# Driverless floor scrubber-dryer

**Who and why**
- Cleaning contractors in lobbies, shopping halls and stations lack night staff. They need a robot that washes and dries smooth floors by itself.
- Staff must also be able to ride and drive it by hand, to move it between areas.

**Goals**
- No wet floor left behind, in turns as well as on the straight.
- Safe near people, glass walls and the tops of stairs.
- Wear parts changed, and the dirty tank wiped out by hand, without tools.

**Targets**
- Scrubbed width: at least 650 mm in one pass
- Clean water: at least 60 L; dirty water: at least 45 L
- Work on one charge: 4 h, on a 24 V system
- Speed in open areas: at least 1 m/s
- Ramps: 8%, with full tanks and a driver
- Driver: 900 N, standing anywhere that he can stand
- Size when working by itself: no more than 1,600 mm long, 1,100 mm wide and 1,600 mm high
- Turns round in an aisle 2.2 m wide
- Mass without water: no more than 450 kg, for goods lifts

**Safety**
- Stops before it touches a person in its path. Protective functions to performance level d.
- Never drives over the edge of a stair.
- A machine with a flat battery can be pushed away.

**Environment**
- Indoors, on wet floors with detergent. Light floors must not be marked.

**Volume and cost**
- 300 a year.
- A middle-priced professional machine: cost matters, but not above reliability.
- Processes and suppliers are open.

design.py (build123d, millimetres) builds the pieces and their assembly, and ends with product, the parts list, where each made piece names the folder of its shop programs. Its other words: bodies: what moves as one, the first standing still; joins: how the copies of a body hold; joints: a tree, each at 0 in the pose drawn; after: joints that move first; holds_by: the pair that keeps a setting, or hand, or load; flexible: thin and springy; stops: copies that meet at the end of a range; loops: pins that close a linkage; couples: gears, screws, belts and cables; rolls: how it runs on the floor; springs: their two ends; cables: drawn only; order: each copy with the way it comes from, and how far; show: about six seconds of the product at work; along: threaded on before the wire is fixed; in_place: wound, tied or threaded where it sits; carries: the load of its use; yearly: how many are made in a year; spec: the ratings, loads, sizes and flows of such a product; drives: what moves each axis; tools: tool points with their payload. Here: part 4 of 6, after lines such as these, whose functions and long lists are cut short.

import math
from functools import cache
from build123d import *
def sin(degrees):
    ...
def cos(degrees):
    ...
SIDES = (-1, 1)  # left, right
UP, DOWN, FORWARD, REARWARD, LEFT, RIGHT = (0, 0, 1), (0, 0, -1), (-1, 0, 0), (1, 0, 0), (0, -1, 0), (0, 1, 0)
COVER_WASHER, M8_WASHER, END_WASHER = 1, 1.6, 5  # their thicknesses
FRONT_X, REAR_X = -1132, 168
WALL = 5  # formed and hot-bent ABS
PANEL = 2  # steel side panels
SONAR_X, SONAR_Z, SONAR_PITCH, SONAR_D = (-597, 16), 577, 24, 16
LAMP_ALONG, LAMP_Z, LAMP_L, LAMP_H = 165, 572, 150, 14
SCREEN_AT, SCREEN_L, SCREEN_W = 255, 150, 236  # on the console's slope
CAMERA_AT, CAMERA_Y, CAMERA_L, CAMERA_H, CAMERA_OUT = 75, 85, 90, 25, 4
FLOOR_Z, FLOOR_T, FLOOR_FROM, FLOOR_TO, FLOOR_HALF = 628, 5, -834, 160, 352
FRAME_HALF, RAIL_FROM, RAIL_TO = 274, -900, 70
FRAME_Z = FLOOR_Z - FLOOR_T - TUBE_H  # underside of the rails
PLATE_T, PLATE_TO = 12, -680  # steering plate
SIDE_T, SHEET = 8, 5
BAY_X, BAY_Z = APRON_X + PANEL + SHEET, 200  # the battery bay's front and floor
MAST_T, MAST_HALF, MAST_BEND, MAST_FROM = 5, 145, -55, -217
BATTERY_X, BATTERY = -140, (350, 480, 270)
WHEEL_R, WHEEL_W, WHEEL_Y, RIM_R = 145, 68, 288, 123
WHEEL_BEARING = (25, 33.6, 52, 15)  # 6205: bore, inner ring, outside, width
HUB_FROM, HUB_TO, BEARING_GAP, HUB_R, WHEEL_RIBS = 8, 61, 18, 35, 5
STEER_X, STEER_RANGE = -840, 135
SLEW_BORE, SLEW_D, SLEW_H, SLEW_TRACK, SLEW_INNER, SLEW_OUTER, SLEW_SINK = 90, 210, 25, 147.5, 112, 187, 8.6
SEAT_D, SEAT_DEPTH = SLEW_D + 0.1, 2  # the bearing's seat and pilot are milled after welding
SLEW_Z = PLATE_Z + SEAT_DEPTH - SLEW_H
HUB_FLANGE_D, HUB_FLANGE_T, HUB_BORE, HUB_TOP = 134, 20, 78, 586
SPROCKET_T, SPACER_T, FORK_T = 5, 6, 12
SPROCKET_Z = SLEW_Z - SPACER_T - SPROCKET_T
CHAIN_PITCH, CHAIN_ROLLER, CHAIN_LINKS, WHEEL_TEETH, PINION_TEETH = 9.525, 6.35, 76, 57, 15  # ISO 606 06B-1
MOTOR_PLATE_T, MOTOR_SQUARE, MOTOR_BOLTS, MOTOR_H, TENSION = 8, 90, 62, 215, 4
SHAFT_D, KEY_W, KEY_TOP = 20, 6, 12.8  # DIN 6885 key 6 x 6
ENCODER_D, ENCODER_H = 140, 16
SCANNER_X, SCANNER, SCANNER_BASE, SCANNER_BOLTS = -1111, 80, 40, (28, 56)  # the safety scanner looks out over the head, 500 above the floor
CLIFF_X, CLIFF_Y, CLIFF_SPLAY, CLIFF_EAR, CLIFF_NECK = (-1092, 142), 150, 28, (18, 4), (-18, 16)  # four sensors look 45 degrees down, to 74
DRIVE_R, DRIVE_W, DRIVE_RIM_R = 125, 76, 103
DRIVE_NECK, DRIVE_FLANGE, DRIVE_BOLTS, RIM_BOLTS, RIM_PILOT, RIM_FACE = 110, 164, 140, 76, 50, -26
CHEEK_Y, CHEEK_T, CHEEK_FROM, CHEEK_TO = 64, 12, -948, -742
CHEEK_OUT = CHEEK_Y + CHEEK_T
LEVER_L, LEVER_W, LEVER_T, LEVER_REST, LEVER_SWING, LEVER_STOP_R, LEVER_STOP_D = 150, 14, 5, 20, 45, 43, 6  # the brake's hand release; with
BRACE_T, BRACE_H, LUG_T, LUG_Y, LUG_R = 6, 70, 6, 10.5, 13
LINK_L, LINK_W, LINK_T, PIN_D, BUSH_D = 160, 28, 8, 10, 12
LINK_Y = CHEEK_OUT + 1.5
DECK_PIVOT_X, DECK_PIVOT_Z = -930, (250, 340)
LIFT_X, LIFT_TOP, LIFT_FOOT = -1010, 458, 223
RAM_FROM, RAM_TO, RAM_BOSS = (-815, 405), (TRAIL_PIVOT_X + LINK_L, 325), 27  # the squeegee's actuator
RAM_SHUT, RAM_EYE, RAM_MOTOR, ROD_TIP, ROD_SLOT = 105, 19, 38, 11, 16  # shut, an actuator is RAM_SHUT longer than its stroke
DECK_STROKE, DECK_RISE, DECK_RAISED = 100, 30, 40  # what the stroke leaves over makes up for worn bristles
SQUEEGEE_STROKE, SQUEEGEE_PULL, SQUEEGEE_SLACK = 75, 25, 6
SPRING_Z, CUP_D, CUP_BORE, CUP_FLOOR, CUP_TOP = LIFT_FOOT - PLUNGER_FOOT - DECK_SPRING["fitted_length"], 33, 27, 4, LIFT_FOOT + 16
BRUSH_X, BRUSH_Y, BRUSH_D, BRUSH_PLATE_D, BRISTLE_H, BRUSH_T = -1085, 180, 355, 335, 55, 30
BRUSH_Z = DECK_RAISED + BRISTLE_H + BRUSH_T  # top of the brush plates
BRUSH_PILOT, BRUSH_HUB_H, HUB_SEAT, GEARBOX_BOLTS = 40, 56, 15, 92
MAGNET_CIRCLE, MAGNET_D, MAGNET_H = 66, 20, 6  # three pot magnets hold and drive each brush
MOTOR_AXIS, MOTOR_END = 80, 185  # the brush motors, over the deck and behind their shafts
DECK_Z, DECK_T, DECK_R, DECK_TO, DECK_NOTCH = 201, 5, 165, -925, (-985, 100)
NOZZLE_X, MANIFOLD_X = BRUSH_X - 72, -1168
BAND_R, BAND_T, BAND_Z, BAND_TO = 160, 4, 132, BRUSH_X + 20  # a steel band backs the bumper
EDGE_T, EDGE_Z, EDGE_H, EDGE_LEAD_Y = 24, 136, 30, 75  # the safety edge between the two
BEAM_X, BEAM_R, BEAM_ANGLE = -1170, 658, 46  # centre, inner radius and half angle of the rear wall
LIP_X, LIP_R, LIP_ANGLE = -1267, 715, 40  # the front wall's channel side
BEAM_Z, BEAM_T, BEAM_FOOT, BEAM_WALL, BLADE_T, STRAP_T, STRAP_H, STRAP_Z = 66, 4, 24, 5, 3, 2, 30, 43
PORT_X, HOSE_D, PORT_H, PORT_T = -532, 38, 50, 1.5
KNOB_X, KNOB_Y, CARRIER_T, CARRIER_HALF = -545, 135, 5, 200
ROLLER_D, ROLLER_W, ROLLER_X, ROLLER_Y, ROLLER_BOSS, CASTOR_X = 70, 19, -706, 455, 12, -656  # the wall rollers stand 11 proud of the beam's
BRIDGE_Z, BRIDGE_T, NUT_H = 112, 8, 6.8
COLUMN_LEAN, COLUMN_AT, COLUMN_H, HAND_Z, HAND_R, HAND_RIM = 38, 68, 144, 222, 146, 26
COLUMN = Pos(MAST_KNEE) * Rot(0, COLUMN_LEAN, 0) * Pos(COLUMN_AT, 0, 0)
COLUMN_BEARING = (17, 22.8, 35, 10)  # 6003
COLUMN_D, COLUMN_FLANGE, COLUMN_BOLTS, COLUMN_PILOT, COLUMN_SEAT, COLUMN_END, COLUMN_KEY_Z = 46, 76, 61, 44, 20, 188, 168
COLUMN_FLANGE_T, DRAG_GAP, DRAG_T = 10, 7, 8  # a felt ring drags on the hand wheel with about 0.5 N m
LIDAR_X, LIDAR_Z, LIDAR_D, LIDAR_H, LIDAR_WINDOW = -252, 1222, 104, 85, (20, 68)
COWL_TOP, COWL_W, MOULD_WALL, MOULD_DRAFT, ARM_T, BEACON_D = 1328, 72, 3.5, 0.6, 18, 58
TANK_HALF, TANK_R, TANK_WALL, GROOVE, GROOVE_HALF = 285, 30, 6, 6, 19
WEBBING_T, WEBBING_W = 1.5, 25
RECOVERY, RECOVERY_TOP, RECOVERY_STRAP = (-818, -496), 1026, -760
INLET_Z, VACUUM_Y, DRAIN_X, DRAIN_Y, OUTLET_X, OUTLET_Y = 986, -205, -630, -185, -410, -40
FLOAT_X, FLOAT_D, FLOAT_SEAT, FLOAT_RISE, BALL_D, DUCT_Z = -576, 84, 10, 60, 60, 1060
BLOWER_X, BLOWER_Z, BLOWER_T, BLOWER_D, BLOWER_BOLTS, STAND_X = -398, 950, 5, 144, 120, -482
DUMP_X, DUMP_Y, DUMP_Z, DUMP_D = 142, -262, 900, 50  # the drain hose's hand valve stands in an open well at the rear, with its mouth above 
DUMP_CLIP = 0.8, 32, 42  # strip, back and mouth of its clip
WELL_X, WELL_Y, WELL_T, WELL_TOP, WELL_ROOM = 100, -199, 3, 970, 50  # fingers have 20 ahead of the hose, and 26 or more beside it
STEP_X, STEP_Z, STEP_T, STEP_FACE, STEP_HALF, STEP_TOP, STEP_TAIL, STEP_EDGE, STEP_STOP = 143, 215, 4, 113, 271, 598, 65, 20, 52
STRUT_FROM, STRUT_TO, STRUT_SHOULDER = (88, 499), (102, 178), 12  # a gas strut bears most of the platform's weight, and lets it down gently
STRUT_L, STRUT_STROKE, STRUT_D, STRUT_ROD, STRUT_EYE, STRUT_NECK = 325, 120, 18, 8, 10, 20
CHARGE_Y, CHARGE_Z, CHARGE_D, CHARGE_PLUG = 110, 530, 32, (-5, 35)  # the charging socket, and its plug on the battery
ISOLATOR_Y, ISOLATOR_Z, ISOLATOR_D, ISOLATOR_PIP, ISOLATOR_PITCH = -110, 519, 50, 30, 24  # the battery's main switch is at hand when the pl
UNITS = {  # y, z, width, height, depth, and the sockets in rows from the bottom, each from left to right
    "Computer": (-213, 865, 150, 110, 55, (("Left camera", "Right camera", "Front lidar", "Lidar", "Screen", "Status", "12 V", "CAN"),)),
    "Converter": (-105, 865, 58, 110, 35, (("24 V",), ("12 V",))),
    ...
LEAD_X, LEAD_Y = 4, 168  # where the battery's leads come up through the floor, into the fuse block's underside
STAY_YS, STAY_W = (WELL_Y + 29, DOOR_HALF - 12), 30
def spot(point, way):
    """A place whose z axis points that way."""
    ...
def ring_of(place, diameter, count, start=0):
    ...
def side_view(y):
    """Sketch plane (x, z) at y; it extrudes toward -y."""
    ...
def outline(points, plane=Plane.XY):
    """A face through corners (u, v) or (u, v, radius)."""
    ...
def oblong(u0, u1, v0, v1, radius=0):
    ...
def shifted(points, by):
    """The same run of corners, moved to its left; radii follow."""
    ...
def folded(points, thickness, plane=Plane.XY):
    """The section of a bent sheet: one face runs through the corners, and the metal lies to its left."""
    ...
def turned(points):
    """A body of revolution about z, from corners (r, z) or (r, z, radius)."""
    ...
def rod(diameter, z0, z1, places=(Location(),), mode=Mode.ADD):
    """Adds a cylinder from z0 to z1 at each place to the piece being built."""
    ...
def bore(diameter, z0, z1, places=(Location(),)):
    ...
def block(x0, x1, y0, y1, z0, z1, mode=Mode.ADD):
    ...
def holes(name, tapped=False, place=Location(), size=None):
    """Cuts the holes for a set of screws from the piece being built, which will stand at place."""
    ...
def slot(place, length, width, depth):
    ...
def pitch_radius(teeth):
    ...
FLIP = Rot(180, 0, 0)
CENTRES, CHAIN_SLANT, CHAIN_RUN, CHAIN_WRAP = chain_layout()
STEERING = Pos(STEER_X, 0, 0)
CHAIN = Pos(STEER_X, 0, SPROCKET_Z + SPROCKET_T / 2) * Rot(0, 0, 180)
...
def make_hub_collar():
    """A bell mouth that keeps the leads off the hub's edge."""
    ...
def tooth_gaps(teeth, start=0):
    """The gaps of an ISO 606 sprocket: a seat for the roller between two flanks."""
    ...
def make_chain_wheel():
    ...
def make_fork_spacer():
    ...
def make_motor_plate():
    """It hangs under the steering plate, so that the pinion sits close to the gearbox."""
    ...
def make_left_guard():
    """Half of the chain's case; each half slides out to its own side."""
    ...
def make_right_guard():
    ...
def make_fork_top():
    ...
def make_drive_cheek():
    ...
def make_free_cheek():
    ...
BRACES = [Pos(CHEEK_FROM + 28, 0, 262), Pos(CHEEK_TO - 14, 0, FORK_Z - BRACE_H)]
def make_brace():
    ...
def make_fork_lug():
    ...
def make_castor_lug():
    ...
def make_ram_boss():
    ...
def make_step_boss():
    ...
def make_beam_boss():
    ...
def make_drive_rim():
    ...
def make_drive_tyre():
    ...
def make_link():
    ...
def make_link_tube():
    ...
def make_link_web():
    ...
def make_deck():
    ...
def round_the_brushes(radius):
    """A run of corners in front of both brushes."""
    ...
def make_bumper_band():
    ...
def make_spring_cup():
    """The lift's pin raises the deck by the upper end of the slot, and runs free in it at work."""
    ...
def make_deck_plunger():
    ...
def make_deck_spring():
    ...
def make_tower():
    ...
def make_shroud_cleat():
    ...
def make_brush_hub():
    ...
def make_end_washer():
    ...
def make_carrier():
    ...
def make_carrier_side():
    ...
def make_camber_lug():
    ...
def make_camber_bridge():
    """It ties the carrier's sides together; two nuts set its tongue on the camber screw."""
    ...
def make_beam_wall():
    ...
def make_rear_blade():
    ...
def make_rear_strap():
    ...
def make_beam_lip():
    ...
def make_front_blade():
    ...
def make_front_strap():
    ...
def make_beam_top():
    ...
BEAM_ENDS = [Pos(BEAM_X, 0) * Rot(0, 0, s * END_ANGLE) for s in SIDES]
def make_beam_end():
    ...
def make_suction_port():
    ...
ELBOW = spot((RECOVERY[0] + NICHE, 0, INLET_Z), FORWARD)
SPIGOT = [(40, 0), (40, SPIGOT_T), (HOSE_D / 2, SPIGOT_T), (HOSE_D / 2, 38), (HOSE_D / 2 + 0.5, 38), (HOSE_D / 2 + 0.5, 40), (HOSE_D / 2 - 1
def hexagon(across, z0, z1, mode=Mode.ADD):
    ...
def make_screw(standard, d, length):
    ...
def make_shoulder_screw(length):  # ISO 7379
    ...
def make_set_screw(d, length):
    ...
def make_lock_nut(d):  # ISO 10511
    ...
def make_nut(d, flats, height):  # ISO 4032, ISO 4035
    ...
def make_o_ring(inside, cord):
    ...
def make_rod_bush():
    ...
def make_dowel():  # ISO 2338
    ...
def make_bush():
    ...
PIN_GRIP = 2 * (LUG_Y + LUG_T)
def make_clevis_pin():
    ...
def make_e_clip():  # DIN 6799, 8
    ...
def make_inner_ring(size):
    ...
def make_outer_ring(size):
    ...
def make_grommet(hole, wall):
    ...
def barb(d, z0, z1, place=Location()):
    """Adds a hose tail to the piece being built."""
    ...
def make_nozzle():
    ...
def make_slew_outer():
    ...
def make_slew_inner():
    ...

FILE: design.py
def make_chain():
    big, small, a = pitch_radius(WHEEL_TEETH), pitch_radius(PINION_TEETH), CHAIN_SLANT
    polar = lambda r, angle: Vector(r * cos(angle), r * sin(angle))
    pins = []
    for s in range(CHAIN_LINKS):
        if s < CHAIN_RUN:
            pins.append(polar(big, 90 - a) + polar(s * CHAIN_PITCH, -a))
        elif s < CHAIN_RUN + CHAIN_WRAP:
            pins.append(Vector(CENTRES, 0) + polar(small, 90 - a - (s - CHAIN_RUN) * 360 / PINION_TEETH))
        elif s < 2 * CHAIN_RUN + CHAIN_WRAP:
            pins.append(Vector(CENTRES, 0) + polar(small, a - 90) - polar((s - CHAIN_RUN - CHAIN_WRAP) * CHAIN_PITCH, a))
        else:
            pins.append(polar(big, a - 90 - (s - 2 * CHAIN_RUN - CHAIN_WRAP) * 360 / WHEEL_TEETH))
    links = [Pos((p + q) / 2) * Rot(0, 0, math.degrees(math.atan2(q.Y - p.Y, q.X - p.X))) for p, q in zip(pins, pins[1:] + pins[:1])]
    with BuildPart() as chain:
        for places, z in ((links[::2], 2.9), (links[1::2], 4.2)):
            with BuildSketch(Plane.XY.offset(z), Plane.XY.offset(-z - 1.3)):
                with Locations(*places):
                    SlotCenterToCenter(CHAIN_PITCH, 8.2 - z / 20)
            extrude(amount=1.3)
        rod(CHAIN_ROLLER, -3, 3, [Pos(p) for p in pins])
    return chain.part


PINION_SET, STEERING_GLAND = spot((0, 17, 12.5), RIGHT), Pos(0, 0, MOTOR_H + 14)

def make_pinion():
    with BuildPart() as pinion:
        rod(2 * pitch_radius(PINION_TEETH) + 4, -2.6, 2.6)
        extrude(tooth_gaps(PINION_TEETH), amount=3, both=True, mode=Mode.SUBTRACT)
        rod(34, 2.6, 22.4)
        bore(SHAFT_D, -3, 23)
        block(0, KEY_TOP, -KEY_W / 2, KEY_W / 2, -3, 23, Mode.SUBTRACT)
        bore(6, 1, -8, [PINION_SET])
    return pinion.part


def make_steering_motor():
    with BuildPart() as motor:
        extrude(outline(oblong(-MOTOR_SQUARE / 2, MOTOR_SQUARE / 2, -MOTOR_SQUARE / 2, MOTOR_SQUARE / 2, 8)), amount=18)
        rod(50, -5, 0)
        rod(84, 18, 95)  # planetary gearbox
        extrude(outline(oblong(-40, 40, -40, 40, 12), Plane.XY.offset(95)), amount=95)
        rod(66, 190, MOTOR_H)  # motor encoder
        rod(18, -14, 0, [STEERING_GLAND])
        bore(SHAFT_D + 5.2, -5, 45)
        holes("Motor screw", True, STEERING_MOTOR)
    return motor.part


def keyed_shaft(z0, shoulder, z1):
    with BuildPart() as shaft:
        rod(SHAFT_D - 0.02, z0, shoulder)
        rod(SHAFT_D + 5, shoulder, z1)
        block(0, KEY_TOP - 0.3, 0.01 - KEY_W / 2, KEY_W / 2 - 0.01, z0 + 2, shoulder - 2)
    return shaft.part


def make_steering_shaft():
    return keyed_shaft(-4, 22.4, STEERING_MOTOR.position.Z - CHAIN.position.Z + 44.5)


ENCODER_SET = Rot(0, 0, 135) * spot((ENCODER_D / 2 - 17, 0, ENCODER_H - 4), REARWARD)


def make_encoder_ring():
    with BuildPart() as ring:
        rod(ENCODER_D, 0, 8)
        rod(ENCODER_D - 34, SEAT_DEPTH - PLATE_T, ENCODER_H)  # its hub stands on the bearing's inner ring
        bore(SLEW_BORE, -PLATE_T, ENCODER_H)
        bore(5, 1, -10, [ENCODER_SET])
    return ring.part


def make_encoder_reader():
    with BuildPart() as reader:
        block(-17, 17, -44, 0, 0, ENCODER_H)
        rod(8, 0, 6, [Pos(0, -22, ENCODER_H)])
        holes("Reader screw", place=READER)
    return reader.part


DRIVE_END, BRAKE_L, BRAKE_NECK = 205, 32, 30
DRIVE_GLAND = spot((0, -62, DRIVE_END - 14), LEFT)


def make_traction_motor():
    with BuildPart() as motor:
        rod(DRIVE_NECK, RIM_FACE + 14, DRIVE_END)  # planetary hub, then the motor
        rod(DRIVE_FLANGE, CHEEK_OUT, CHEEK_OUT + 12)
        for z in range(CHEEK_OUT + 28, DRIVE_END - 20, 12):  # cooling grooves
            add(Pos(0, 0, z) * tube(DRIVE_NECK + 2, DRIVE_NECK - 8, 5), mode=Mode.SUBTRACT)
        rod(24, -16, 0, [DRIVE_GLAND])
        bore(60.2, RIM_FACE, 40)
        holes("Drive screw", place=DRIVE)
    return motor.part


LEVER_STOP = math.degrees(math.asin((LEVER_W + LEVER_STOP_D) / 2 / LEVER_STOP_R))


def make_traction_brake():
    face = DRIVE_END + BRAKE_L
    with BuildPart() as brake:
        add(turned([(0, DRIVE_END), (51, DRIVE_END), (51, face, 4), (BRAKE_NECK, face), (BRAKE_NECK, face + 14, 3), (0, face + 14)]))  # with the motor encoder at its end
        rod(LEVER_STOP_D, face - 2, face + LEVER_T + 1, [LEVER * Rot(0, 0, turn) * Pos(LEVER_STOP_R, 0) for turn in (-LEVER_STOP, LEVER_SWING + LEVER_STOP)])
    return brake.part


def make_brake_lever():
    """Its cam draws the armature off, and stays there past centre."""
    with BuildPart() as lever:
        with BuildSketch(Plane.XY.offset(DRIVE_END + BRAKE_L)):
            Circle(BRAKE_NECK + 8)
            add(outline(oblong(0, LEVER_L, -LEVER_W / 2, LEVER_W / 2)))
            Circle(BRAKE_NECK + 0.1, mode=Mode.SUBTRACT)
        extrude(amount=LEVER_T)
        add(spot((0, 0, DRIVE_END + BRAKE_L + LEVER_T / 2), REARWARD) * turned([(0, LEVER_L - 70), (9, LEVER_L - 70), (10, LEVER_L + 4, 6), (0, LEVER_L + 4)]))  # grip
    return lever.part


def make_traction_flange():
    with BuildPart() as flange:
        rod(RIM_PILOT, RIM_FACE - 8, RIM_FACE)
        rod(100, RIM_FACE, RIM_FACE + 13.5)
        rod(60, RIM_FACE, 39.5)
        holes("Rim screw", True, DRIVE)
    return flange.part


BRUSH_MOTOR, BRUSH_GLAND = spot((0, 0, MOTOR_AXIS), REARWARD), Pos(MOTOR_END - 17, 0, MOTOR_AXIS + 60)


def make_brush_motor():
    with BuildPart() as motor:
        add(turned([(0, 0), (58, 0), (58, 20), (54, 24), (54, MOTOR_AXIS + 38, 14), (0, MOTOR_AXIS + 38)]))  # bevel gearbox
        rod(50, -4, 0)
        rod(70, 0, 62, [BRUSH_MOTOR])
        add(BRUSH_MOTOR * turned([(0, 62), (50, 62, 3), (50, MOTOR_END, 8), (0, MOTOR_END)]))
        rod(18, -20, 0, [BRUSH_GLAND])
        bore(SHAFT_D + 5.2, -4, 45)
        holes("Gearbox screw", True, BRUSHES[0] * Pos(0, 0, DECK_Z))
    return motor.part


def make_brush_shaft():
    with BuildPart() as shaft:
        add(keyed_shaft(HUB_SEAT + 1, BRUSH_HUB_H, DECK_Z - BRUSH_Z + 44.5))
        bore(8, 16, 38)
    return shaft.part


def make_brush_plate():
    r, trough, mouth = BRUSH_PLATE_D / 2, BRUSH_X - NOZZLE_X, BRUSH_PILOT / 2 + 0.2
    with BuildPart() as plate:
        add(turned([(mouth, -14), (52, -14), (58, -BRUSH_T), (r, -BRUSH_T), (r, 0, 6), (trough + 16, 0), (trough + 10, -14), (trough - 10, -14), (trough - 14, -0.5), (mouth, -0.5)]))
        bore(12, -BRUSH_T, 0, ring_of(Location(), 2 * trough, 8))
        bore(MAGNET_D + 1, 0, MAGNET_H, MAGNETS)
        add(make_brush_ring(), mode=Mode.SUBTRACT)
    return plate.part


def make_brush_ring():
    """Steel, moulded in under the pockets for the magnets."""
    with BuildPart() as ring:
        rod(MAGNET_CIRCLE + MAGNET_D + 6, -MAGNET_H - 2, -MAGNET_H)
        bore(MAGNET_CIRCLE - MAGNET_D - 2, -MAGNET_H - 2, -MAGNET_H)
    return ring.part


def make_brush_magnet():
    with BuildPart() as magnet:
        rod(MAGNET_D, 0, MAGNET_H)
        rod(6, -10, 0)
    return magnet.part


def make_bristles():
    r = BRUSH_PLATE_D / 2 - 4
    with BuildPart() as bristles:
        add(turned([(90, -BRUSH_T), (90, -BRUSH_T - BRISTLE_H), (BRUSH_D / 2, -BRUSH_T - BRISTLE_H), (r, -BRUSH_T)]))
        with Locations(*ring_of(Pos(0, 0, -BRUSH_T - BRISTLE_H), 2 * 140, 36)):  # rows of tufts
            Box(110, 4, 2 * BRISTLE_H - 10, mode=Mode.SUBTRACT)
    return bristles.part


RAM_GLAND = Pos(-RAM_MOTOR, 0, 16) * FLIP


def make_actuator(stroke):
    eye, shut = Rot(90, 0, 0), RAM_SHUT + stroke
    with BuildPart() as housing:
        with BuildSketch(Plane.XY.offset(18)):
            with Locations((-RAM_MOTOR / 2, 0)):
                SlotCenterToCenter(RAM_MOTOR, RAM_MOTOR + 6)
        extrude(amount=30)
        block(-10, 10, -RAM_EYE / 2, RAM_EYE / 2, 0, 18)
        rod(20, -RAM_EYE / 2, RAM_EYE / 2, [eye])
        rod(33, 48, shut - 26)
        rod(RAM_MOTOR - 2, 48, 106, [Pos(-RAM_MOTOR, 0)])
        rod(11, -2, 6, [RAM_GLAND])
        bore(PIN_D + 0.1, -RAM_EYE, RAM_EYE, [eye])
        bore(RAM_EYE + 0.2, 40, shut)
    return housing.part


def make_actuator_rod(stroke, play, eye):
    """With play its eye is a slot: the rod lifts by the slot's end, and lets what stands on the floor follow it."""
    with BuildPart() as push_rod:
        rod(RAM_EYE, 42 - RAM_SHUT - stroke, ROD_TIP)
        if play:
            slot(Location(Plane((0, 0, -play / 2), UP, RIGHT)), play + eye + 0.1, eye + 0.1, RAM_EYE)
        else:
            bore(eye + 0.1, -RAM_EYE, RAM_EYE, [spot((0, 0, 0), RIGHT)])
    return push_rod.part


def make_manifold():
    with BuildPart() as manifold:
        block(-10, 10, -47, 47, 0, 18)
        for y in (-24, 0, 24):
            barb(8, 18, 38, Pos(0, y))
            bore(5, 8, 18, [Pos(0, y)])
        bore(5, -26, 26, [spot((0, 0, 9), RIGHT)])
        holes("Manifold screw", place=Pos(MANIFOLD_X, 0, DECK_Z))
    return manifold.part


def make_cuff():
    return turned([(HOSE_D / 2 - 1, 0), (HOSE_D / 2 + 5, 0), (HOSE_D / 2 + 5, 48, 2), (HOSE_D / 2 - 2, 48), (HOSE_D / 2 - 2, 32), (HOSE_D / 2 - 1, 32)])


def make_insert():  # heat-set, M5
    with BuildPart() as insert:
        rod(INSERT_D, -WALL, 0)
        bore(5, -WALL, 0)
    return insert.part


def make_hose_clip():  # DIN 3017, worm drive
    r = HOSE_D / 2 + 5
    with BuildPart() as clip:
        rod(2 * r + 1.4, -4.5, 4.5)
        block(r, r + 9, -12, 12, -6, 6)
        bore(2 * r, -6, 6)
    return clip.part


BATTERY_PLUG, BATTERY_CAN = (Pos(LEAD_X, y, BAY_Z + BATTERY[2]) for y in (-10, -215))  # neither lies under a hole in the floor
ISOLATOR_STUDS = [ISOLATOR * Pos(s * ISOLATOR_PITCH / 2, 0, -52) * FLIP for s in SIDES]  # in, out
PLUG_POLES = [spot((LEAD_X - 13, BATTERY_PLUG.position.Y - s * 9, ISOLATOR_STUDS[0].position.Z), FORWARD) for s in SIDES]  # minus, plus
MAIN_STUDS = [Pos(LEAD_X, LEAD_Y + s * 9, UNITS["Fuse block"][1] - 50) for s in SIDES]  # minus, plus


def make_battery():
    length, width, height = BATTERY
    with BuildPart() as battery:
        extrude(outline(oblong(BATTERY_X - length / 2, BATTERY_X + length / 2, -width / 2, width / 2, 10), Plane.XY.offset(BAY_Z)), amount=height)
        for s in SIDES:  # handles
            extrude(outline([(BATTERY_X - 70, 0), (BATTERY_X - 60, 28), (BATTERY_X + 60, 28), (BATTERY_X + 70, 0), (BATTERY_X + 58, 0), (BATTERY_X + 52, 18), (BATTERY_X - 52, 18), (BATTERY_X - 58, 0)], side_view(s * 130).shift_origin((0, s * 130, BAY_Z + height))), amount=8, both=True)
        with Locations(BATTERY_PLUG * Pos(0, 0, 25)):  # disconnect plug
            Box(26, 56, 50)
        rod(18, 0, 14, [BATTERY_CAN])
        rod(24, 0, 14, [Pos(*CHARGE_PLUG, BAY_Z + height)])  # charging plug
        holes("Battery screw", True)
    return battery.part


def make_charging_socket():
    with BuildPart() as socket:
        add(turned([(0, -40), (CHARGE_D / 2, -40), (CHARGE_D / 2, 0), (22, 0), (22, 4), (19, 4), (19, 16, 3), (0, 16)]))  # with its cap on
    return socket.part


def make_isolator():
    with BuildPart() as switch:
        rod(ISOLATOR_D, -38, 0)
        rod(ISOLATOR_D + 20, 0, 5)
        rod(4, -PANEL, 0, [Pos(0, ISOLATOR_PIP)])  # against turning
        rod(18, -14, 0, [ISOLATOR.inverse() * stud for stud in ISOLATOR_STUDS])  # boots
    return switch.part


def make_isolator_knob():
    with BuildPart() as knob:
        rod(ISOLATOR_D - 2, 5, 11)
        extrude(outline(oblong(-22, 22, -6, 6, 4), Plane.XY.offset(11)), amount=18)
    return knob.part


def socket_at(name, label):
    """The mouth of a unit's socket, in the unit's own coordinates."""
    _, _, width, _, depth, rows = UNITS[name]
    j, row = next((j, row) for j, row in enumerate(rows) if label in row)
    return Pos((row.index(label) - (len(row) - 1) / 2) * (width - 14) / len(row), (j - (len(rows) - 1) / 2) * 30, depth + 8)


def make_unit(name):
    y, z, width, height, depth, rows = UNITS[name]
    with BuildPart() as unit:
        extrude(outline(oblong(-width / 2, width / 2, -height / 2, height / 2, 4)), amount=UNIT_BASE)
        extrude(outline(oblong(2 - width / 2, width / 2 - 2, 13 - height / 2, height / 2 - 13, 5)), amount=depth)
        rod(15, -8, 0, [socket_at(name, label) for row in rows for label in row])
        if name == "Fuse block":
            rod(15, 0, 8, [(TRAY * Pos(y, z)).inverse() * stud for stud in MAIN_STUDS])
        if len(rows) == 1:  # cooling ribs
            with Locations((0, 0, depth)):
                with GridLocations(12, height - 52, width // 12 - 1, 2):
                    Box(5, 26, 12, mode=Mode.SUBTRACT)
        holes("Unit screw", place=TRAY * Pos(y, z))
    return unit.part


BLOWER_GLAND, BLOWER_TAIL = spot((BLOWER_X, VACUUM_Y - 60, BLOWER_Z - 140), LEFT), 45


def make_blower():
    """It hangs by its face, with the inlet up and the outlet down."""
    exhaust = BLOWER.inverse() * EXHAUST
    length = exhaust.position.Z
    with BuildPart() as blower:
        add(turned([(0, -BLOWER_TAIL), (HOSE_D / 2, -BLOWER_TAIL), (HOSE_D / 2, 0), (BLOWER_D / 2, 0), (BLOWER_D / 2, 78, 10), (48, 78), (48, 165, 12), (0, 165)]))
        rod(HOSE_D + 6, 20 - length, -34, [exhaust])
        rod(HOSE_D, -34, 0, [exhaust])
        bore(HOSE_D - 6, 30 - length, 0, [exhaust])
        bore(HOSE_D - 6, -BLOWER_TAIL, 30)
        rod(14, -30, 0, [BLOWER.inverse() * BLOWER_GLAND])
        holes("Blower screw", True, BLOWER)
    return blower.part


def pipe(points, bend, outside, inside, y=0):
    """Adds a bent tube through corners (x, z) to the piece being built; it starts level."""
    with BuildLine(side_view(y)) as path:
        FilletPolyline(*points, radius=bend)
    with BuildSketch(Plane((points[0][0], y, points[0][1]), z_dir=REARWARD)) as section:
        Circle(outside / 2)
        Circle(inside / 2, mode=Mode.SUBTRACT)
    sweep(section.sketch, path=path.line)


BASKET_X, BASKET_D, BASKET_TOP, BASKET_H = -650, 110, INLET_Z + 28, 100
BASKET_MOUTH = spot((BASKET_X - BASKET_D / 2, 0, INLET_Z), FORWARD)


def make_elbow():
    """Spin-welded inlet: down to the hose outside, on into the basket inside."""
    with BuildPart() as elbow:
        pipe([(BASKET_MOUTH.position.X + 6, INLET_Z), (STEER_X, INLET_Z), (STEER_X, INLET_Z - 75)], 40, HOSE_D, HOSE_D - 6)
        add(ELBOW * tube(60, HOSE_D - 2, 4))
    return elbow.part


def make_basket():
    """Its sleeve pushes onto the inlet, so it fits one way only: with its blind side toward the float."""
    r, foot = BASKET_D / 2, BASKET_TOP - BASKET_H
    with BuildPart() as basket:
        rod(HOSE_D + 6, -8, 20, [BASKET_MOUTH])
        rod(BASKET_D, foot, BASKET_TOP, [Pos(BASKET_X, 0)])
        bore(BASKET_D - 4, foot + 2, BASKET_TOP, [Pos(BASKET_X, 0)])
        bore(HOSE_D, -10, 20, [BASKET_MOUTH])
        with Locations(*ring_of(Pos(BASKET_X, 0, foot + BASKET_H / 2 - 4), 2 * r, 24)[:11]):
            Box(14, 4, BASKET_H - 12, mode=Mode.SUBTRACT)
    return basket.part


def make_basket_lid():
    r = BASKET_D / 2
    with BuildPart() as lid:
        add(turned([(0, 0), (r - 4, 0), (r - 4, -4), (r - 2, -4), (r - 2, 0), (r, 0), (r, 2), (0, 2)]))
        block(-25, 25, -1.5, 1.5, 2, 16)  # grip
    return lid.part


SEAT_R, FLOAT_TAIL, MESH_D, MESH_COLLAR = 18, 70, 100, (-FLOAT_SEAT - 16, -FLOAT_SEAT - 4)
BALL_Z = -FLOAT_SEAT - math.sqrt((BALL_D / 2) ** 2 - SEAT_R ** 2) - FLOAT_RISE  # at rest


def make_float_cage():
    """It is pushed into the tank's top. The cage is open all round, so the air passes over the resting ball, straight to the seat."""
    r, floor, high = FLOAT_D / 2, BALL_Z - BALL_D / 2, DUCT_Z - RECOVERY_TOP
    with BuildPart() as cage:
        add(turned([(0, floor - 3), (r - 4, floor - 3), *[(r - 2, z) for z in MESH_COLLAR], (r, -FLOAT_SEAT - 2), (r, 2), (r + 4, 2), (r + 4, 5), (HOSE_D / 2 - 3, 5), (HOSE_D / 2 - 3, 2 - FLOAT_SEAT), (SEAT_R, -FLOAT_SEAT), (r - 7, -FLOAT_SEAT), (r - 7, floor), (0, floor)]))
        pipe([(FLOAT_TAIL, high), (0, high), (0, 5)], 25, HOSE_D, HOSE_D - 6)
        with Locations(*ring_of(Pos(0, 0, (floor + MESH_COLLAR[0]) / 2 + 1), FLOAT_D - 8, 12)):
            Box(14, 13, MESH_COLLAR[0] - floor - 6, mode=Mode.SUBTRACT)
    return cage.part


def make_float_screen():
    """It keeps lint, foam and spray from ball and blower, and is pulled off and rinsed through the hatch."""
    r, grip, (low, top), floor = MESH_D / 2, FLOAT_D / 2 - 2, MESH_COLLAR, BALL_Z - BALL_D / 2 - 9
    with BuildPart() as screen:
        add(turned([(0, floor - 2), (r, floor - 2, 4), (r, top), (grip, top), (grip, low), (r - 2, low), (r - 2, floor, 2), (0, floor)]))
        with Locations(*ring_of(Pos(0, 0, (floor + low) / 2), MESH_D, 36)):  # the 0.3 mm mesh in these windows is not drawn
            Box(8, 4, low - floor - 10, mode=Mode.SUBTRACT)
    return screen.part


def make_float_ball():
    with BuildPart() as ball:
        with Locations((0, 0, BALL_Z)):
            Sphere(BALL_D / 2)
    return ball.part


DUCT_ENDS = [spot((FLOAT_X + FLOAT_TAIL - 30, VACUUM_Y, DUCT_Z), REARWARD), Pos(BLOWER_X, VACUUM_Y, BLOWER_Z + BLOWER_TAIL - 30)]


def make_duct():
    """A rubber elbow from float to blower; it takes up the tank's play and what its walls give."""
    start, end = (place.position for place in DUCT_ENDS)
    with BuildPart() as duct:
        pipe([(start.X, start.Z), (end.X, start.Z), (end.X, end.Z)], 50, HOSE_D + 10, HOSE_D, VACUUM_Y)
    return duct.part


def make_strap(x, top, sunk=0):
    """Webbing between two bolt-on end plates, drawn tight by its buckle."""
    y, foot, top = TANK_HALF, FLOOR_Z + PANEL, top - sunk
    half = [(y - 11, top, 2), (y, top - 13, 20), (y, foot)] if sunk else [(y, top, TANK_R), (y, foot)]
    line = [(-u, *rest) for u, *rest in half[::-1]] + half
    with BuildPart() as strap:
        extrude(folded(line, WEBBING_T, Plane.YZ.offset(x)), amount=WEBBING_W / 2, both=True)
        for s in SIDES:
            block(x - 16, x + 16, s * y, s * (y + 24), FLOOR_Z, foot)
        block(x - 16, x + 16, 170, 215, top + 0.5, top + 12)
        holes("Strap screw")
    return strap.part


FITTING = BOSS_H + TANK_WALL  # length of the fittings' threads


def make_level_switch():
    with BuildPart() as switch:
        rod(17, -70, -FITTING)
        rod(BOSS_THREAD, -FITTING, 0)
        hexagon(30, 0, 8)
        rod(8, 8, 14)
    return switch.part


STRAINER = Pos(OUTLET_X, OUTLET_Y, FLOOR_Z - BOSS_H) * FLIP
STRAINER_TAIL = spot((0, 38, 34), RIGHT)


def make_strainer():
    """It hangs under the clean tank; with its bowl off, the cock drains the tank."""
    with BuildPart() as strainer:
        rod(BOSS_THREAD, -FITTING, 0)
        hexagon(30, 0, 8)
        add(turned([(0, 8), (16, 8), (16, 48), (19, 48), (18, 88, 8), (0, 88)]))
        block(-3, 3, -34, -10, 14, 26)  # the cock's lever
        barb(10, -24, 0, STRAINER_TAIL)
        bore(7, -FITTING, 38)
        bore(7, -38, 0, [STRAINER_TAIL])
    return strainer.part


def make_pump():
    axis = spot((0, 0, 40), FORWARD)
    with BuildPart() as pump:
        extrude(outline(oblong(-44, 44, -48, 48, 6)), amount=5)
        block(-30, 30, -18, 18, 5, 20)
        add(axis * turned([(0, -25), (29, -25), (29, 62, 6), (0, 62)]))
        block(25, 68, -32, 32, 8, 72)  # diaphragm head
        for s in SIDES:
            barb(10, 72, 94, Pos(48, s * 18))
        rod(10, 62, 70, [axis])
        holes("Pump screw", place=PUMP)
    return pump.part


def make_valve():
    with BuildPart() as valve:
        extrude(outline(oblong(-34, 34, -35, 35, 5)), amount=5)
        block(-34, 34, -14, 14, 5, 28)
        rod(28, 28, 66)  # coil
        for s in SIDES:
            barb(10, 28, 50, Pos(s * 25, 0))
        holes("Pump screw", place=VALVE)
    return valve.part


def make_dump_valve():
    with BuildPart() as valve:
        add(turned([(0, -60), (HOSE_D / 2, -60), (HOSE_D / 2, -45), (DUMP_D / 2, -42), (DUMP_D / 2, 35), (HOSE_D / 2, 35), (HOSE_D / 2, 65), (0, 65)]))
        rod(18, 0, 45, [spot((0, 0, -20), REARWARD)])
        block(45, 55, -20, 20, -28, -12)  # its handle, across the bore: shut
        bore(HOSE_D - 6, -60, -35)
        bore(HOSE_D - 6, -5, 65)
    return valve.part


def make_drain_clip():
    """Two jaws of spring strip on a flat back."""
    (strip, back, mouth), wall = DUMP_CLIP, WELL_X - DUMP_X
    with BuildPart() as clip:
        rod(DUMP_D + 2 * strip, 3, 27)
        block(-back / 2 - strip, back / 2 + strip, wall, 0, 3, 27)
        bore(DUMP_D, 3, 27)
        block(-back / 2, back / 2, wall + strip, 0, 3, 27, Mode.SUBTRACT)
        block(-mouth / 2, mouth / 2, 0, DUMP_D, 3, 27, Mode.SUBTRACT)
        holes("Dump screw", place=DUMP)
    return clip.part


def make_edge_trim():
    lap, face = 6, Plane.YZ.offset(REAR_X - PANEL / 2)
    with BuildPart() as trim:
        extrude(folded(shifted(HOSE_SLOT, -lap), lap + 2, face), amount=PANEL / 2 + 1.5, both=True)
        extrude(folded(shifted(HOSE_SLOT, -lap), lap, face), amount=PANEL / 2, both=True, mode=Mode.SUBTRACT)
    return trim.part


def make_safety_edge():
    with BuildPart() as edge:
        extrude(folded(round_the_brushes(BAND_R + EDGE_T), EDGE_T, Plane.XY.offset(EDGE_Z)), amount=EDGE_H)
        fillet([e for e in edge.edges() if e.geom_type == GeomType.CIRCLE and e.radius > BAND_R + 1], EDGE_H / 3)
    return edge.part


def make_probe(d, ahead, behind):
    """A sensor in a threaded barrel, which stands on its collar."""
    with BuildPart() as probe:
        rod(d, -behind, ahead)
        rod(d + 6, 0, 8)
    return probe.part


def make_lidar():
    r, (low, high) = LIDAR_D / 2, LIDAR_WINDOW
    with BuildPart() as lidar:
        add(turned([(0, 0), (r, 0), (r, low), (r - 5, low), (r - 5, high), (r - 2, high), (r - 4, LIDAR_H, 8), (0, LIDAR_H)]))
        bore(14, 0, 6)  # socket
        holes("Lidar screw", True, Pos(LIDAR_X, 0, LIDAR_Z))
    return lidar.part


def make_lidar_window():
    r, (low, high) = LIDAR_D / 2, LIDAR_WINDOW
    return turned([(r - 5, low), (r, low), (r - 1, high), (r - 5, high)])


BEACON_STUD = 12
BEACON_SEAM = [(BEACON_D / 2, 17), (BEACON_D / 2 - 4, 17), (BEACON_D / 2 - 3, 21), (0, 21)]  # the dome snaps over the base


def make_beacon():
    with BuildPart() as base:
        add(turned([(0, 0), (BEACON_D / 2, 0), *BEACON_SEAM]))
        rod(6, -BEACON_STUD, 0)
    return base.part


def make_beacon_dome():
    return turned([*BEACON_SEAM[::-1], (BEACON_D / 2 - 1, 58, 24), (0, 58)])


def make_scanner():
    r = SCANNER / 2
    with BuildPart() as scanner:
        extrude(outline(oblong(-r, r, -r, r, 10)), amount=-SCANNER_BASE)
        add(turned([(0, -SCANNER_BASE), (r - 8, -SCANNER_BASE), (r - 2, 12 - SCANNER), (r - 2, -SCANNER, 4), (0, -SCANNER)]))  # optics hood
        rod(12, -6, 0, SCANNER_SOCKETS)
        holes("Scanner screw", True, FRONT_LIDAR)
    return scanner.part


def make_cliff_sensor():
    """It hangs by its ears; its window is the slanted face."""
    (ear, thickness), (neck_x, neck_h) = CLIFF_EAR, CLIFF_NECK
    with BuildPart() as sensor:
        extrude(outline([(-24, 0), (22, 0), (22, 4), (10, 16), (-24, 16, 4)], Plane.XZ), amount=11, both=True)
        extrude(outline(oblong(-7, 7, -ear - 6, ear + 6, 5)), amount=thickness)
        rod(8, -neck_h, 0, [Pos(neck_x, 0)])  # M8 socket
        holes("Cliff screw", place=CLIFFS[0])
    return sensor.part


def make_tilt_sensor():
    with BuildPart() as sensor:
        extrude(outline(oblong(-20, 20, -42, 42, 4)), amount=5)
        extrude(outline(oblong(-18, 18, -29, 29, 3)), amount=30)
        rod(12, -16, 0, TILT_GLANDS)
        holes("Tilt screw", place=TILT)
    return sensor.part


def make_camera():
    with BuildPart() as camera:
        with BuildSketch():
            RectangleRounded(CAMERA_L, CAMERA_H, 8)
        extrude(amount=-CAMERA_H)
        bore(11, 0, -1, [Pos(u, 0) for u in (-28, 0, 28)])
        holes("Shelf screw", True, CAMERAS[0])
    return camera.part


def make_sonar():
    with BuildPart() as probe:
        add(turned([(0, -28), (SONAR_D / 2, -28), (SONAR_D / 2, 0), (11.5, 0), (11, 2.5), (7, 2.5), (7, 1.5), (0, 1.5)]))
    return probe.part


def make_panel_nut(d, outside):
    with BuildPart() as nut:
        add(tube(outside, d, 5))
    return nut.part


def make_lamp():
    with BuildPart() as lamp:
        with BuildSketch(Plane.XY.offset(-PANEL)):
            SlotOverall(LAMP_L, LAMP_H)
        extrude(amount=PANEL + 2)
        extrude(outline(oblong(-LAMP_L / 2 - 18, LAMP_L / 2 + 18, -14, 14, 5), Plane.XY.offset(-PANEL)), amount=-10)
        holes("Lamp screw", True, LAMPS[0])
    return lamp.part


def button_body():
    with BuildPart() as body:
        rod(29.5, 0, 8)
        rod(22, -16, 0)
        rod(21, -47, -16)  # contacts
    return body.part


def make_stop_head():
    return turned([(0, 8), (11, 8), (11, 13), (20, 14), (20, 26, 8), (0, 28)])


def make_release_button():
    with BuildPart() as button:
        add(button_body())
        add(tube(24, 22, 2).moved(Pos(0, 0, 6)), mode=Mode.SUBTRACT)  # the gap round its flush cap
    return button.part


def make_key_lock():
    with BuildPart() as lock:
        rod(20, 8, 12)
        extrude(outline([(-4, 12), (4, 12), (11, 22, 5), (11, 36, 8), (-11, 36, 8), (-11, 22, 5)], Plane.XZ), amount=2, both=True)
    return lock.part


def make_screen():
    with BuildPart() as screen:
        extrude(outline(oblong(-SCREEN_L / 2 - 10, SCREEN_L / 2 + 10, -SCREEN_W / 2 - 17, SCREEN_W / 2 + 17, 10)), amount=8)
        extrude(outline(oblong(1 - SCREEN_L / 2, SCREEN_L / 2 - 1, 1 - SCREEN_W / 2, SCREEN_W / 2 - 1, 8)), amount=-24)
        block(8 - SCREEN_L / 2, SCREEN_L / 2 - 8, 9 - SCREEN_W / 2, SCREEN_W / 2 - 9, 7, 8, Mode.SUBTRACT)
        holes("Screen screw", True, SCREEN)
    return screen.part


def make_hand_wheel():
    foot = COLUMN_H + DRAG_GAP
    with BuildPart() as wheel:
        add(turned([(8.5, COLUMN_H), (11.2, COLUMN_H), (11.2, foot), (37, foot, 3), (39, HAND_Z - 14), (44, HAND_Z + 10, 8), (15, HAND_Z + 12), (15, COLUMN_END + 2), (8.5, COLUMN_END + 2)]))
        for angle in (0, 105, -105):
            extrude(Rot(0, 0, angle) * outline(oblong(-17, 17, HAND_Z - 8, HAND_Z + 6, 6), Plane.YZ.offset(30)), amount=HAND_R - 32)
        with Locations(Pos(0, 0, HAND_Z) * Rot(0, 0, 180)):
            add(turned(oblong(HAND_R - HAND_RIM / 2, HAND_R + HAND_RIM / 2, -HAND_RIM / 2, HAND_RIM / 2, HAND_RIM / 2 - 0.5)))
        block(0, 10.8, -2.5, 2.5, COLUMN_H, COLUMN_END + 2, Mode.SUBTRACT)
    return wheel.part


def make_angle_sensor():
    with BuildPart() as sensor:
        rod(COLUMN_BEARING[2] - 0.1, -MAST_T, COLUMN_SEAT - 10)
        rod(40, -MAST_T - 14, -MAST_T)
    return sensor.part


def hinge_leaf(side, knuckles):
    with BuildPart() as leaf:
        extrude(outline(oblong(-25, 25, *sorted((side * 6, side * 26)), 2)), amount=HINGE_LEAF)
        for u0, u1 in knuckles:
            block(u0, u1, 0, side * 8, 0.5, HINGE_LEAF)
            rod(9, u0, u1, [spot((0, 0, HINGE_AXIS), REARWARD)])
        holes("Hinge screw", place=HINGES[0])
    return leaf.part


def make_hinge_base():
    with BuildPart() as base:
        add(hinge_leaf(1, [(-25, -10.2), (10.2, 25)]))
        rod(5, -11, 11, [spot((0, 0, HINGE_AXIS), REARWARD)])
        with Locations(Pos(22.5, 0, HINGE_AXIS) * Rot(-LID_OPENS, 0, 0) * Pos(0, -5, HINGE_LEAF - HINGE_AXIS + 1.5)):  # stop
            Box(5, 10, 3)
    return base.part


def make_hinge_leaf():
    with BuildPart() as leaf:
        add(hinge_leaf(-1, [(-10, 10)]))
        bore(5.05, -11, 11, [spot((0, 0, HINGE_AXIS), REARWARD)])
    return leaf.part


def make_catch():
    with BuildPart() as magnet:
        rod(6, -10, 0)
        hexagon(17, 0, STEP_FACE - RAIL_TO - PANEL - 8)
        rod(25, STEP_FACE - RAIL_TO - PANEL - 8, STEP_FACE - RAIL_TO - PANEL)
    return magnet.part


STRUT_MOUTH = STRUT_L - STRUT_STROKE - STRUT_NECK


def strut_eye(neck):
    """Adds an eye end to the piece being built."""
    rod(STRUT_D, -STRUT_EYE / 2, STRUT_EYE / 2, [Rot(90, 0, 0)])
    rod(STRUT_ROD, 0, neck)
    bore(PIN_D + 0.1, -STRUT_EYE, STRUT_EYE, [Rot(90, 0, 0)])


def make_gas_strut():
    with BuildPart() as strut:
        strut_eye(STRUT_NECK)
        rod(STRUT_D, STRUT_NECK, STRUT_MOUTH)
        bore(STRUT_ROD + 0.1, STRUT_NECK + 3, STRUT_MOUTH)
    return strut.part


def make_strut_rod():
    with BuildPart() as push_rod:
        strut_eye(3 - STRUT_MOUTH)
    return push_rod.part


def make_pedal(rise):
    with BuildPart() as pedal:
        extrude(outline([(-55, 0), (55, 0), (55, 14 + rise, 4), (-55, 14, 4)], Plane.XZ), amount=35, both=True)
        holes("Pedal screw", True, PEDAL)
    return pedal.part


# Assembly


def screws(name):
    standard, d, length, places = SCREWS[name]
    return [place * make_screw(standard, d, length) for place in places]


def at(places, piece, shift=Location()):
    return [place * shift * piece for place in places]


def grommets(name):
    hole, wall, places = GROMMETS[name]
    return at(places, make_grommet(hole, wall))


def unit(name):
    return TRAY * Pos(*UNITS[name][:2]) * make_unit(name)


DECK_PIN = Pos(LIFT_X, 0, LIFT_FOOT)
PINS = [place * spot((0, -PIN_GRIP / 2, 0), LEFT) for place in (Pos(LIFT.position), DECK_PIN)]
LUG_YS = [Pos(0, s * (LUG_Y + LUG_T / 2)) for s in SIDES]
CHEEK_YS = [Pos(0, s * (CHEEK_Y + CHEEK_T / 2)) for s in SIDES]
LIFT_L = LIFT_TOP - LIFT_FOOT
COVER_WASHERS = [place for name in ("Bumper screw", "Console screw", "Pedestal screw", "Hood screw", "Door screw", "Stand screw") for place in SCREWS[name][3]]

RAM_PIN = RAM * Pos(0, 0, RAM_RUN.length)
BRUSH_MAGNETS = [brush * Pos(0, 0, BRUSH_Z) * place for brush in BRUSHES for place in MAGNETS]
CUFFS = [Pos(PORT_X, 0, BEAM_Z + PORT_H - 32), DRAIN * Pos(0, 0, SPIGOT[-1][1] - 32), DUMP * Pos(0, 0, 35), EXHAUST * Pos(0, 0, -32), Pos(STEER_X, 0, INLET_Z - 75 + 32) * FLIP]
CLIPS = [end * Pos(0, 0, 14) * Rot(0, 0, turn) for end, turn in zip(CUFFS[1:] + DUCT_ENDS, (0, 0, 90, 180, 90, 0))]
STEP_SENSOR_IN = 22  # where the sensor's lead starts
SONAR_NUTS = [place * Pos(0, 0, -grip - 5) for places, grip in ((SONARS, PANEL), (NOSE_SONARS, PANEL + SHEET)) for place in places]
STEP_SEATS = [place * Pos(0, 0, -SIDE_T) for place in STEP_PIVOTS]
KNOB_BOSSES = [place * Pos(0, 0, -CARRIER_T - BEAM_T) * FLIP for place in KNOBS]
CAMBER_NUTS = [CAMBER * Pos(0, 0, z) for z in (BEAM_Z + CARRIER_T, BRIDGE_Z - M8_WASHER - NUT_H, BRIDGE_Z + BRIDGE_T + M8_WASHER)]
CAMBER_WASHERS = [*[place * Pos(0, 0, -M8_WASHER) for place in SCREWS["Camber clamp"][3]], *[CAMBER * Pos(0, 0, z) for z in (BRIDGE_Z - M8_WASHER, BRIDGE_Z + BRIDGE_T)]]

if __name__ == "__main__":
    assembly = Compound(children=[
        *at(RAILS, make_rail()),  # Rail
        *at(CROSS_TUBES, make_cross_tube()),  # Cross tube
        REAR_TUBE * make_rear_tube(),  # Rear tube-1
        *at(POSTS, make_post()),  # Post
        Pos() * make_steering_plate(),  # Steering plate-1
        Pos() * make_floor(),  # Tank floor-1
        *at(TANK_STOPS, make_tank_stop()),  # Tank stop
        Pos() * make_bulkhead(),  # Bulkhead-1
        *at(FLANK_POSTS, make_flank_post()),  # Flank post
        *at(RIM_POSTS, make_rim_post()),  # Rim post
        *at(LOOM_POSTS, make_loom_post()),  # Loom post
        *at(SIDE_PLATES, make_side_plate()),  # Side plate
        *at(STEP_SEATS, make_step_boss(), FLIP),  # Step boss
        *at(PANEL_LUGS, make_panel_lug()),  # Panel lug
        *at(PANEL_STOPS, make_panel_stop()),  # Panel stop
        Pos() * make_front_wall(),  # Front wall-1
        Pos() * make_battery_tray(),  # Battery tray-1
        spot((0, 0, WHEEL_R), RIGHT) * make_axle_tube(),  # Axle tube-1
        *at(WHEELS, make_stub_axle()),  # Stub axle
        *at(STOP_POSTS, make_stop_post()),  # Stop post
        *at(STEP_STOPS, make_step_pin(), FLIP),  # Step pin
        Pos() * make_mast(),  # Mast-1
        Pos() * make_nose_bracket(),  # Nose bracket-1
        *at(NOSE_LUGS, make_nose_lug()),  # Nose lug
        Pos() * make_rear_wall(),  # Rear wall-1
        *at([Pos(0, y) for y in STAY_YS], make_stay()),  # Stay
        Pos() * make_hose_well(),  # Hose well-1
        Pos() * make_platform(),  # Platform-1
        Pos() * make_mat(),  # Mat-1
        PEDAL * make_pedal(12),  # Pedal-1
        FOOT_SWITCH * make_pedal(4),  # Foot switch-1
        STEP_SENSOR * make_probe(12, STEP_FACE - RAIL_TO - PANEL - 3, STEP_SENSOR_IN),  # Platform sensor-1
        STEP_SENSOR * Pos(0, 0, -PANEL - 5) * make_panel_nut(12, 18),  # Sensor nut-1
        CATCH * make_catch(),  # Catch magnet-1
        CATCH * Pos(0, 0, -PANEL) * FLIP * make_lock_nut(6),  # Catch nut-1
        CHARGE * make_charging_socket(),  # Charging socket-1
        CHARGE * Pos(0, 0, -PANEL - 5) * make_panel_nut(CHARGE_D, 42),  # Socket nut-1
        ISOLATOR * make_isolator(),  # Isolator-1
        ISOLATOR * make_isolator_knob(),  # Isolator knob-1
        ISOLATOR * Pos(0, 0, -PANEL - 5) * make_panel_nut(ISOLATOR_D, 62),  # Isolator nut-1
        *at(STEP_SEATS, make_shoulder_screw(16)),  # Platform pivot
        *at(STEP_PIVOTS, tube(20, 10.5, 2), Pos(0, 0, 0.5)),  # Platform washer
        Pos(STRUT_SEATS[1].position) * make_strut_lug(),  # Strut lug-1
        STRUT * make_gas_strut(),  # Gas strut-1
        STRUT_PIN * make_strut_rod(),  # Strut rod-1
        *at(STRUT_SEATS, make_shoulder_screw(STRUT_SHOULDER)),  # Strut pivot
        *at(WHEELS, make_wheel_centre()),  # Wheel centre
        *at(WHEELS, make_rear_tyre()),  # Rear tyre
        *at(WHEELS, make_hub_cap(), Pos(0, 0, HUB_TO)),  # Hub cap
        *at(WHEELS, make_o_ring(*CAP_RING), Pos(0, 0, HUB_TO + sum(CAP_GROOVE[1:]) / 2)),  # Cap ring
        *at(WHEEL_BEARINGS, make_inner_ring(WHEEL_BEARING)),  # Wheel bearing inner
        *at(WHEEL_BEARINGS, make_outer_ring(WHEEL_BEARING)),  # Wheel bearing outer
        *at(WHEELS, make_wheel_spacer(), Pos(0, 0, HUB_FROM + WHEEL_BEARING[3])),  # Wheel spacer
        *at(WHEELS, tube(30, 10.5, 2.5), Pos(0, 0, HUB_END)),  # Wheel washer
        STEERING * Pos(0, 0, SLEW_Z) * make_slew_outer(),  # Slew outer-1
        STEERING * Pos(0, 0, SLEW_Z) * make_slew_inner(),  # Slew inner-1
        STEERING * make_steering_hub(),  # Steering hub-1
        STEERING * Pos(0, 0, SPROCKET_Z) * make_chain_wheel(),  # Chain wheel-1
        STEERING * Pos(0, 0, SLEW_Z - SPACER_T) * make_fork_spacer(),  # Fork spacer-1
        DOWEL * make_dowel(),  # Hub dowel-1
        STEERING * Pos(0, 0, HUB_TOP) * make_hub_collar(),  # Hub collar-1
        CHAIN * make_chain(),  # Chain-1
        PINION * make_pinion(),  # Pinion-1
        PINION * PINION_SET * Pos(0, 0, 1) * make_set_screw(6, 8),  # Pinion screw-1
        PINION * make_steering_shaft(),  # Steering shaft-1
        STEERING_MOTOR * make_steering_motor(),  # Steering motor-1
        STEERING_MOTOR * Pos(0, 0, -MOTOR_PLATE_T) * make_motor_plate(),  # Motor plate-1
        STEERING * Pos(0, 0, FRAME_Z) * make_encoder_ring(),  # Encoder ring-1
        STEERING * Pos(0, 0, FRAME_Z) * ENCODER_SET * make_set_screw(5, 8),  # Encoder screw-1
        READER * make_encoder_reader(),  # Encoder reader-1
        *at(SCREWS["Tension screw"][3], tube(16, 8.4, M8_WASHER), Pos(0, 0, -M8_WASHER)),  # Tension washer
        Pos() * make_left_guard(),  # Left guard-1
        Pos() * make_right_guard(),  # Right guard-1
        Pos() * make_fork_top(),  # Fork top-1
        Pos() * make_drive_cheek(),  # Drive cheek-1
        Pos() * make_free_cheek(),  # Free cheek-1
        *at(BRACES, make_brace()),  # Brace
        *at(LUG_YS, make_fork_lug(), Pos(LIFT.position) * FLIP),  # Fork lug
        *at([*RAM_BOSSES, STRUT_SEATS[0] * Pos(0, 0, -RAM_BOSS)], make_ram_boss()),  # Ram boss
        DRIVE * make_traction_motor(),  # Traction motor-1
        DRIVE * make_traction_brake(),  # Traction brake-1
        DRIVE * LEVER * make_brake_lever(),  # Brake lever-1
        DRIVE * make_traction_flange(),  # Traction flange-1
        DRIVE * make_drive_rim(),  # Drive rim-1
        DRIVE * Pos(0, 0, -DRIVE_W / 2) * make_drive_tyre(),  # Drive tyre-1
        *at([Pos(x, s * (LINK_Y + LINK_T / 2), z) for x, s, z in LINKS], make_link()),  # Link
        *at(LINK_TUBES, make_link_tube()),  # Link tube
        *at(LINK_WEBS, make_link_web()),  # Link web
        *at(PIVOTS, make_bush(), Pos(0, 0, 0.5)),  # Link bush
        *at(PIVOTS, make_shoulder_screw(10)),  # Link pivot
        LIFT * make_actuator(DECK_STROKE),  # Deck actuator-1
        LIFT * Pos(0, 0, LIFT_L) * make_actuator_rod(DECK_STROKE, 0, PIN_D),  # Deck rod-1
        RAM * make_actuator(SQUEEGEE_STROKE),  # Squeegee actuator-1
        RAM_PIN * make_actuator_rod(SQUEEGEE_STROKE, ROD_SLOT, BUSH_D),  # Squeegee rod-1
        RAM_PIN * Rot(90, 0, 0) * make_rod_bush(),  # Rod bush-1
        Pos(LIFT_X, 0, SPRING_Z) * make_spring_cup(),  # Spring cup-1
        Pos(LIFT_X, 0, SPRING_Z) * make_deck_spring(),  # Deck spring-1
        DECK_PIN * make_deck_plunger(),  # Deck plunger-1
        *at(PINS, make_clevis_pin()),  # Clevis pin
        *at(PINS, make_e_clip(), Pos(0, 0, -PIN_GRIP - 1.35)),  # Pin clip
        *at(RAM_BOSSES, make_shoulder_screw(20), Pos(0, 0, RAM_BOSS)),  # Ram pivot
        Pos() * make_deck(),  # Deck-1
        *at(CHEEK_YS, make_tower(), Pos(DECK_PIVOT_X - LINK_L, 0)),  # Tower
        Pos() * make_bumper_band(),  # Bumper band-1
        Pos() * make_safety_edge(),  # Safety edge-1
        *at(SHROUD_CLEATS, make_shroud_cleat()),  # Shroud cleat
        Pos() * make_shroud(),  # Shroud-1
        Pos() * make_bumper(),  # Bumper-1
        *at(BRUSHES, make_brush_motor(), Pos(0, 0, DECK_Z)),  # Brush motor
        *at(BRUSHES, make_brush_shaft(), Pos(0, 0, BRUSH_Z)),  # Brush shaft
        *at(BRUSHES, make_brush_hub(), Pos(0, 0, BRUSH_Z)),  # Brush hub
        *at([*[place * Pos(0, 0, BRUSH_Z + HUB_SEAT - END_WASHER) for place in BRUSHES], COLUMN * Pos(0, 0, COLUMN_END + 2)], make_end_washer()),  # End washer
        *at(BRUSHES, make_brush_plate(), Pos(0, 0, BRUSH_Z)),  # Brush plate
        *at(BRUSHES, make_brush_ring(), Pos(0, 0, BRUSH_Z)),  # Brush ring
        *at(BRUSHES, make_bristles(), Pos(0, 0, BRUSH_Z)),  # Bristles
        *at(BRUSH_MAGNETS, make_brush_magnet()),  # Brush magnet
        *at(NOZZLES, make_nozzle()),  # Nozzle
        *at(NOZZLES, make_nut(12, 18, 6), Pos(0, 0, -DECK_T - 6)),  # Nozzle nut
        Pos(MANIFOLD_X, 0, DECK_Z) * make_manifold(),  # Manifold-1
        Pos() * make_carrier(),  # Carrier-1
        *at(CHEEK_YS, make_carrier_side(), Pos(RAM_TO[0], 0)),  # Carrier side
        Pos(RAM_TO[0], 0, BRIDGE_Z) * make_camber_bridge(),  # Camber bridge-1
        *at(CAMBER_LUGS, make_camber_lug()),  # Camber lug
        *at(CAMBER_NUTS, make_nut(8, 13, NUT_H)),  # Camber nut
        *at(CAMBER_WASHERS, tube(16, 8.4, M8_WASHER)),  # Camber washer
        *at([Pos(CASTOR_X, s * (CARRIER_HALF - CHEEK_T / 2), CASTOR_Z) for s in SIDES], make_castor_lug()),  # Castor lug
        Pos() * make_beam_top(),  # Beam top-1
        Pos(BEAM_X, 0) * make_beam_wall(),  # Beam wall-1
        Pos(BEAM_X, 0) * make_rear_blade(),  # Rear blade-1
        Pos(BEAM_X, 0) * make_rear_strap(),  # Rear strap-1
        Pos(LIP_X, 0) * make_beam_lip(),  # Beam lip-1
        Pos(LIP_X, 0) * make_front_blade(),  # Front blade-1
        Pos(LIP_X, 0) * make_front_strap(),  # Front strap-1
        Pos(PORT_X, 0, BEAM_Z) * make_suction_port(),  # Suction port-1
        *at(BEAM_ENDS, make_beam_end()),  # Beam end
        *at(CUFFS[:4], make_cuff()),  # Hose cuff
        CUFFS[4] * make_cuff(),  # Swivel cuff-1
        *at(CLIPS, make_hose_clip()),  # Hose clip
        *at([*[place * Pos(0, 0, -ROLLER_BOSS) for place in ROLLERS[:2]], *KNOB_BOSSES], make_beam_boss()),  # Beam boss
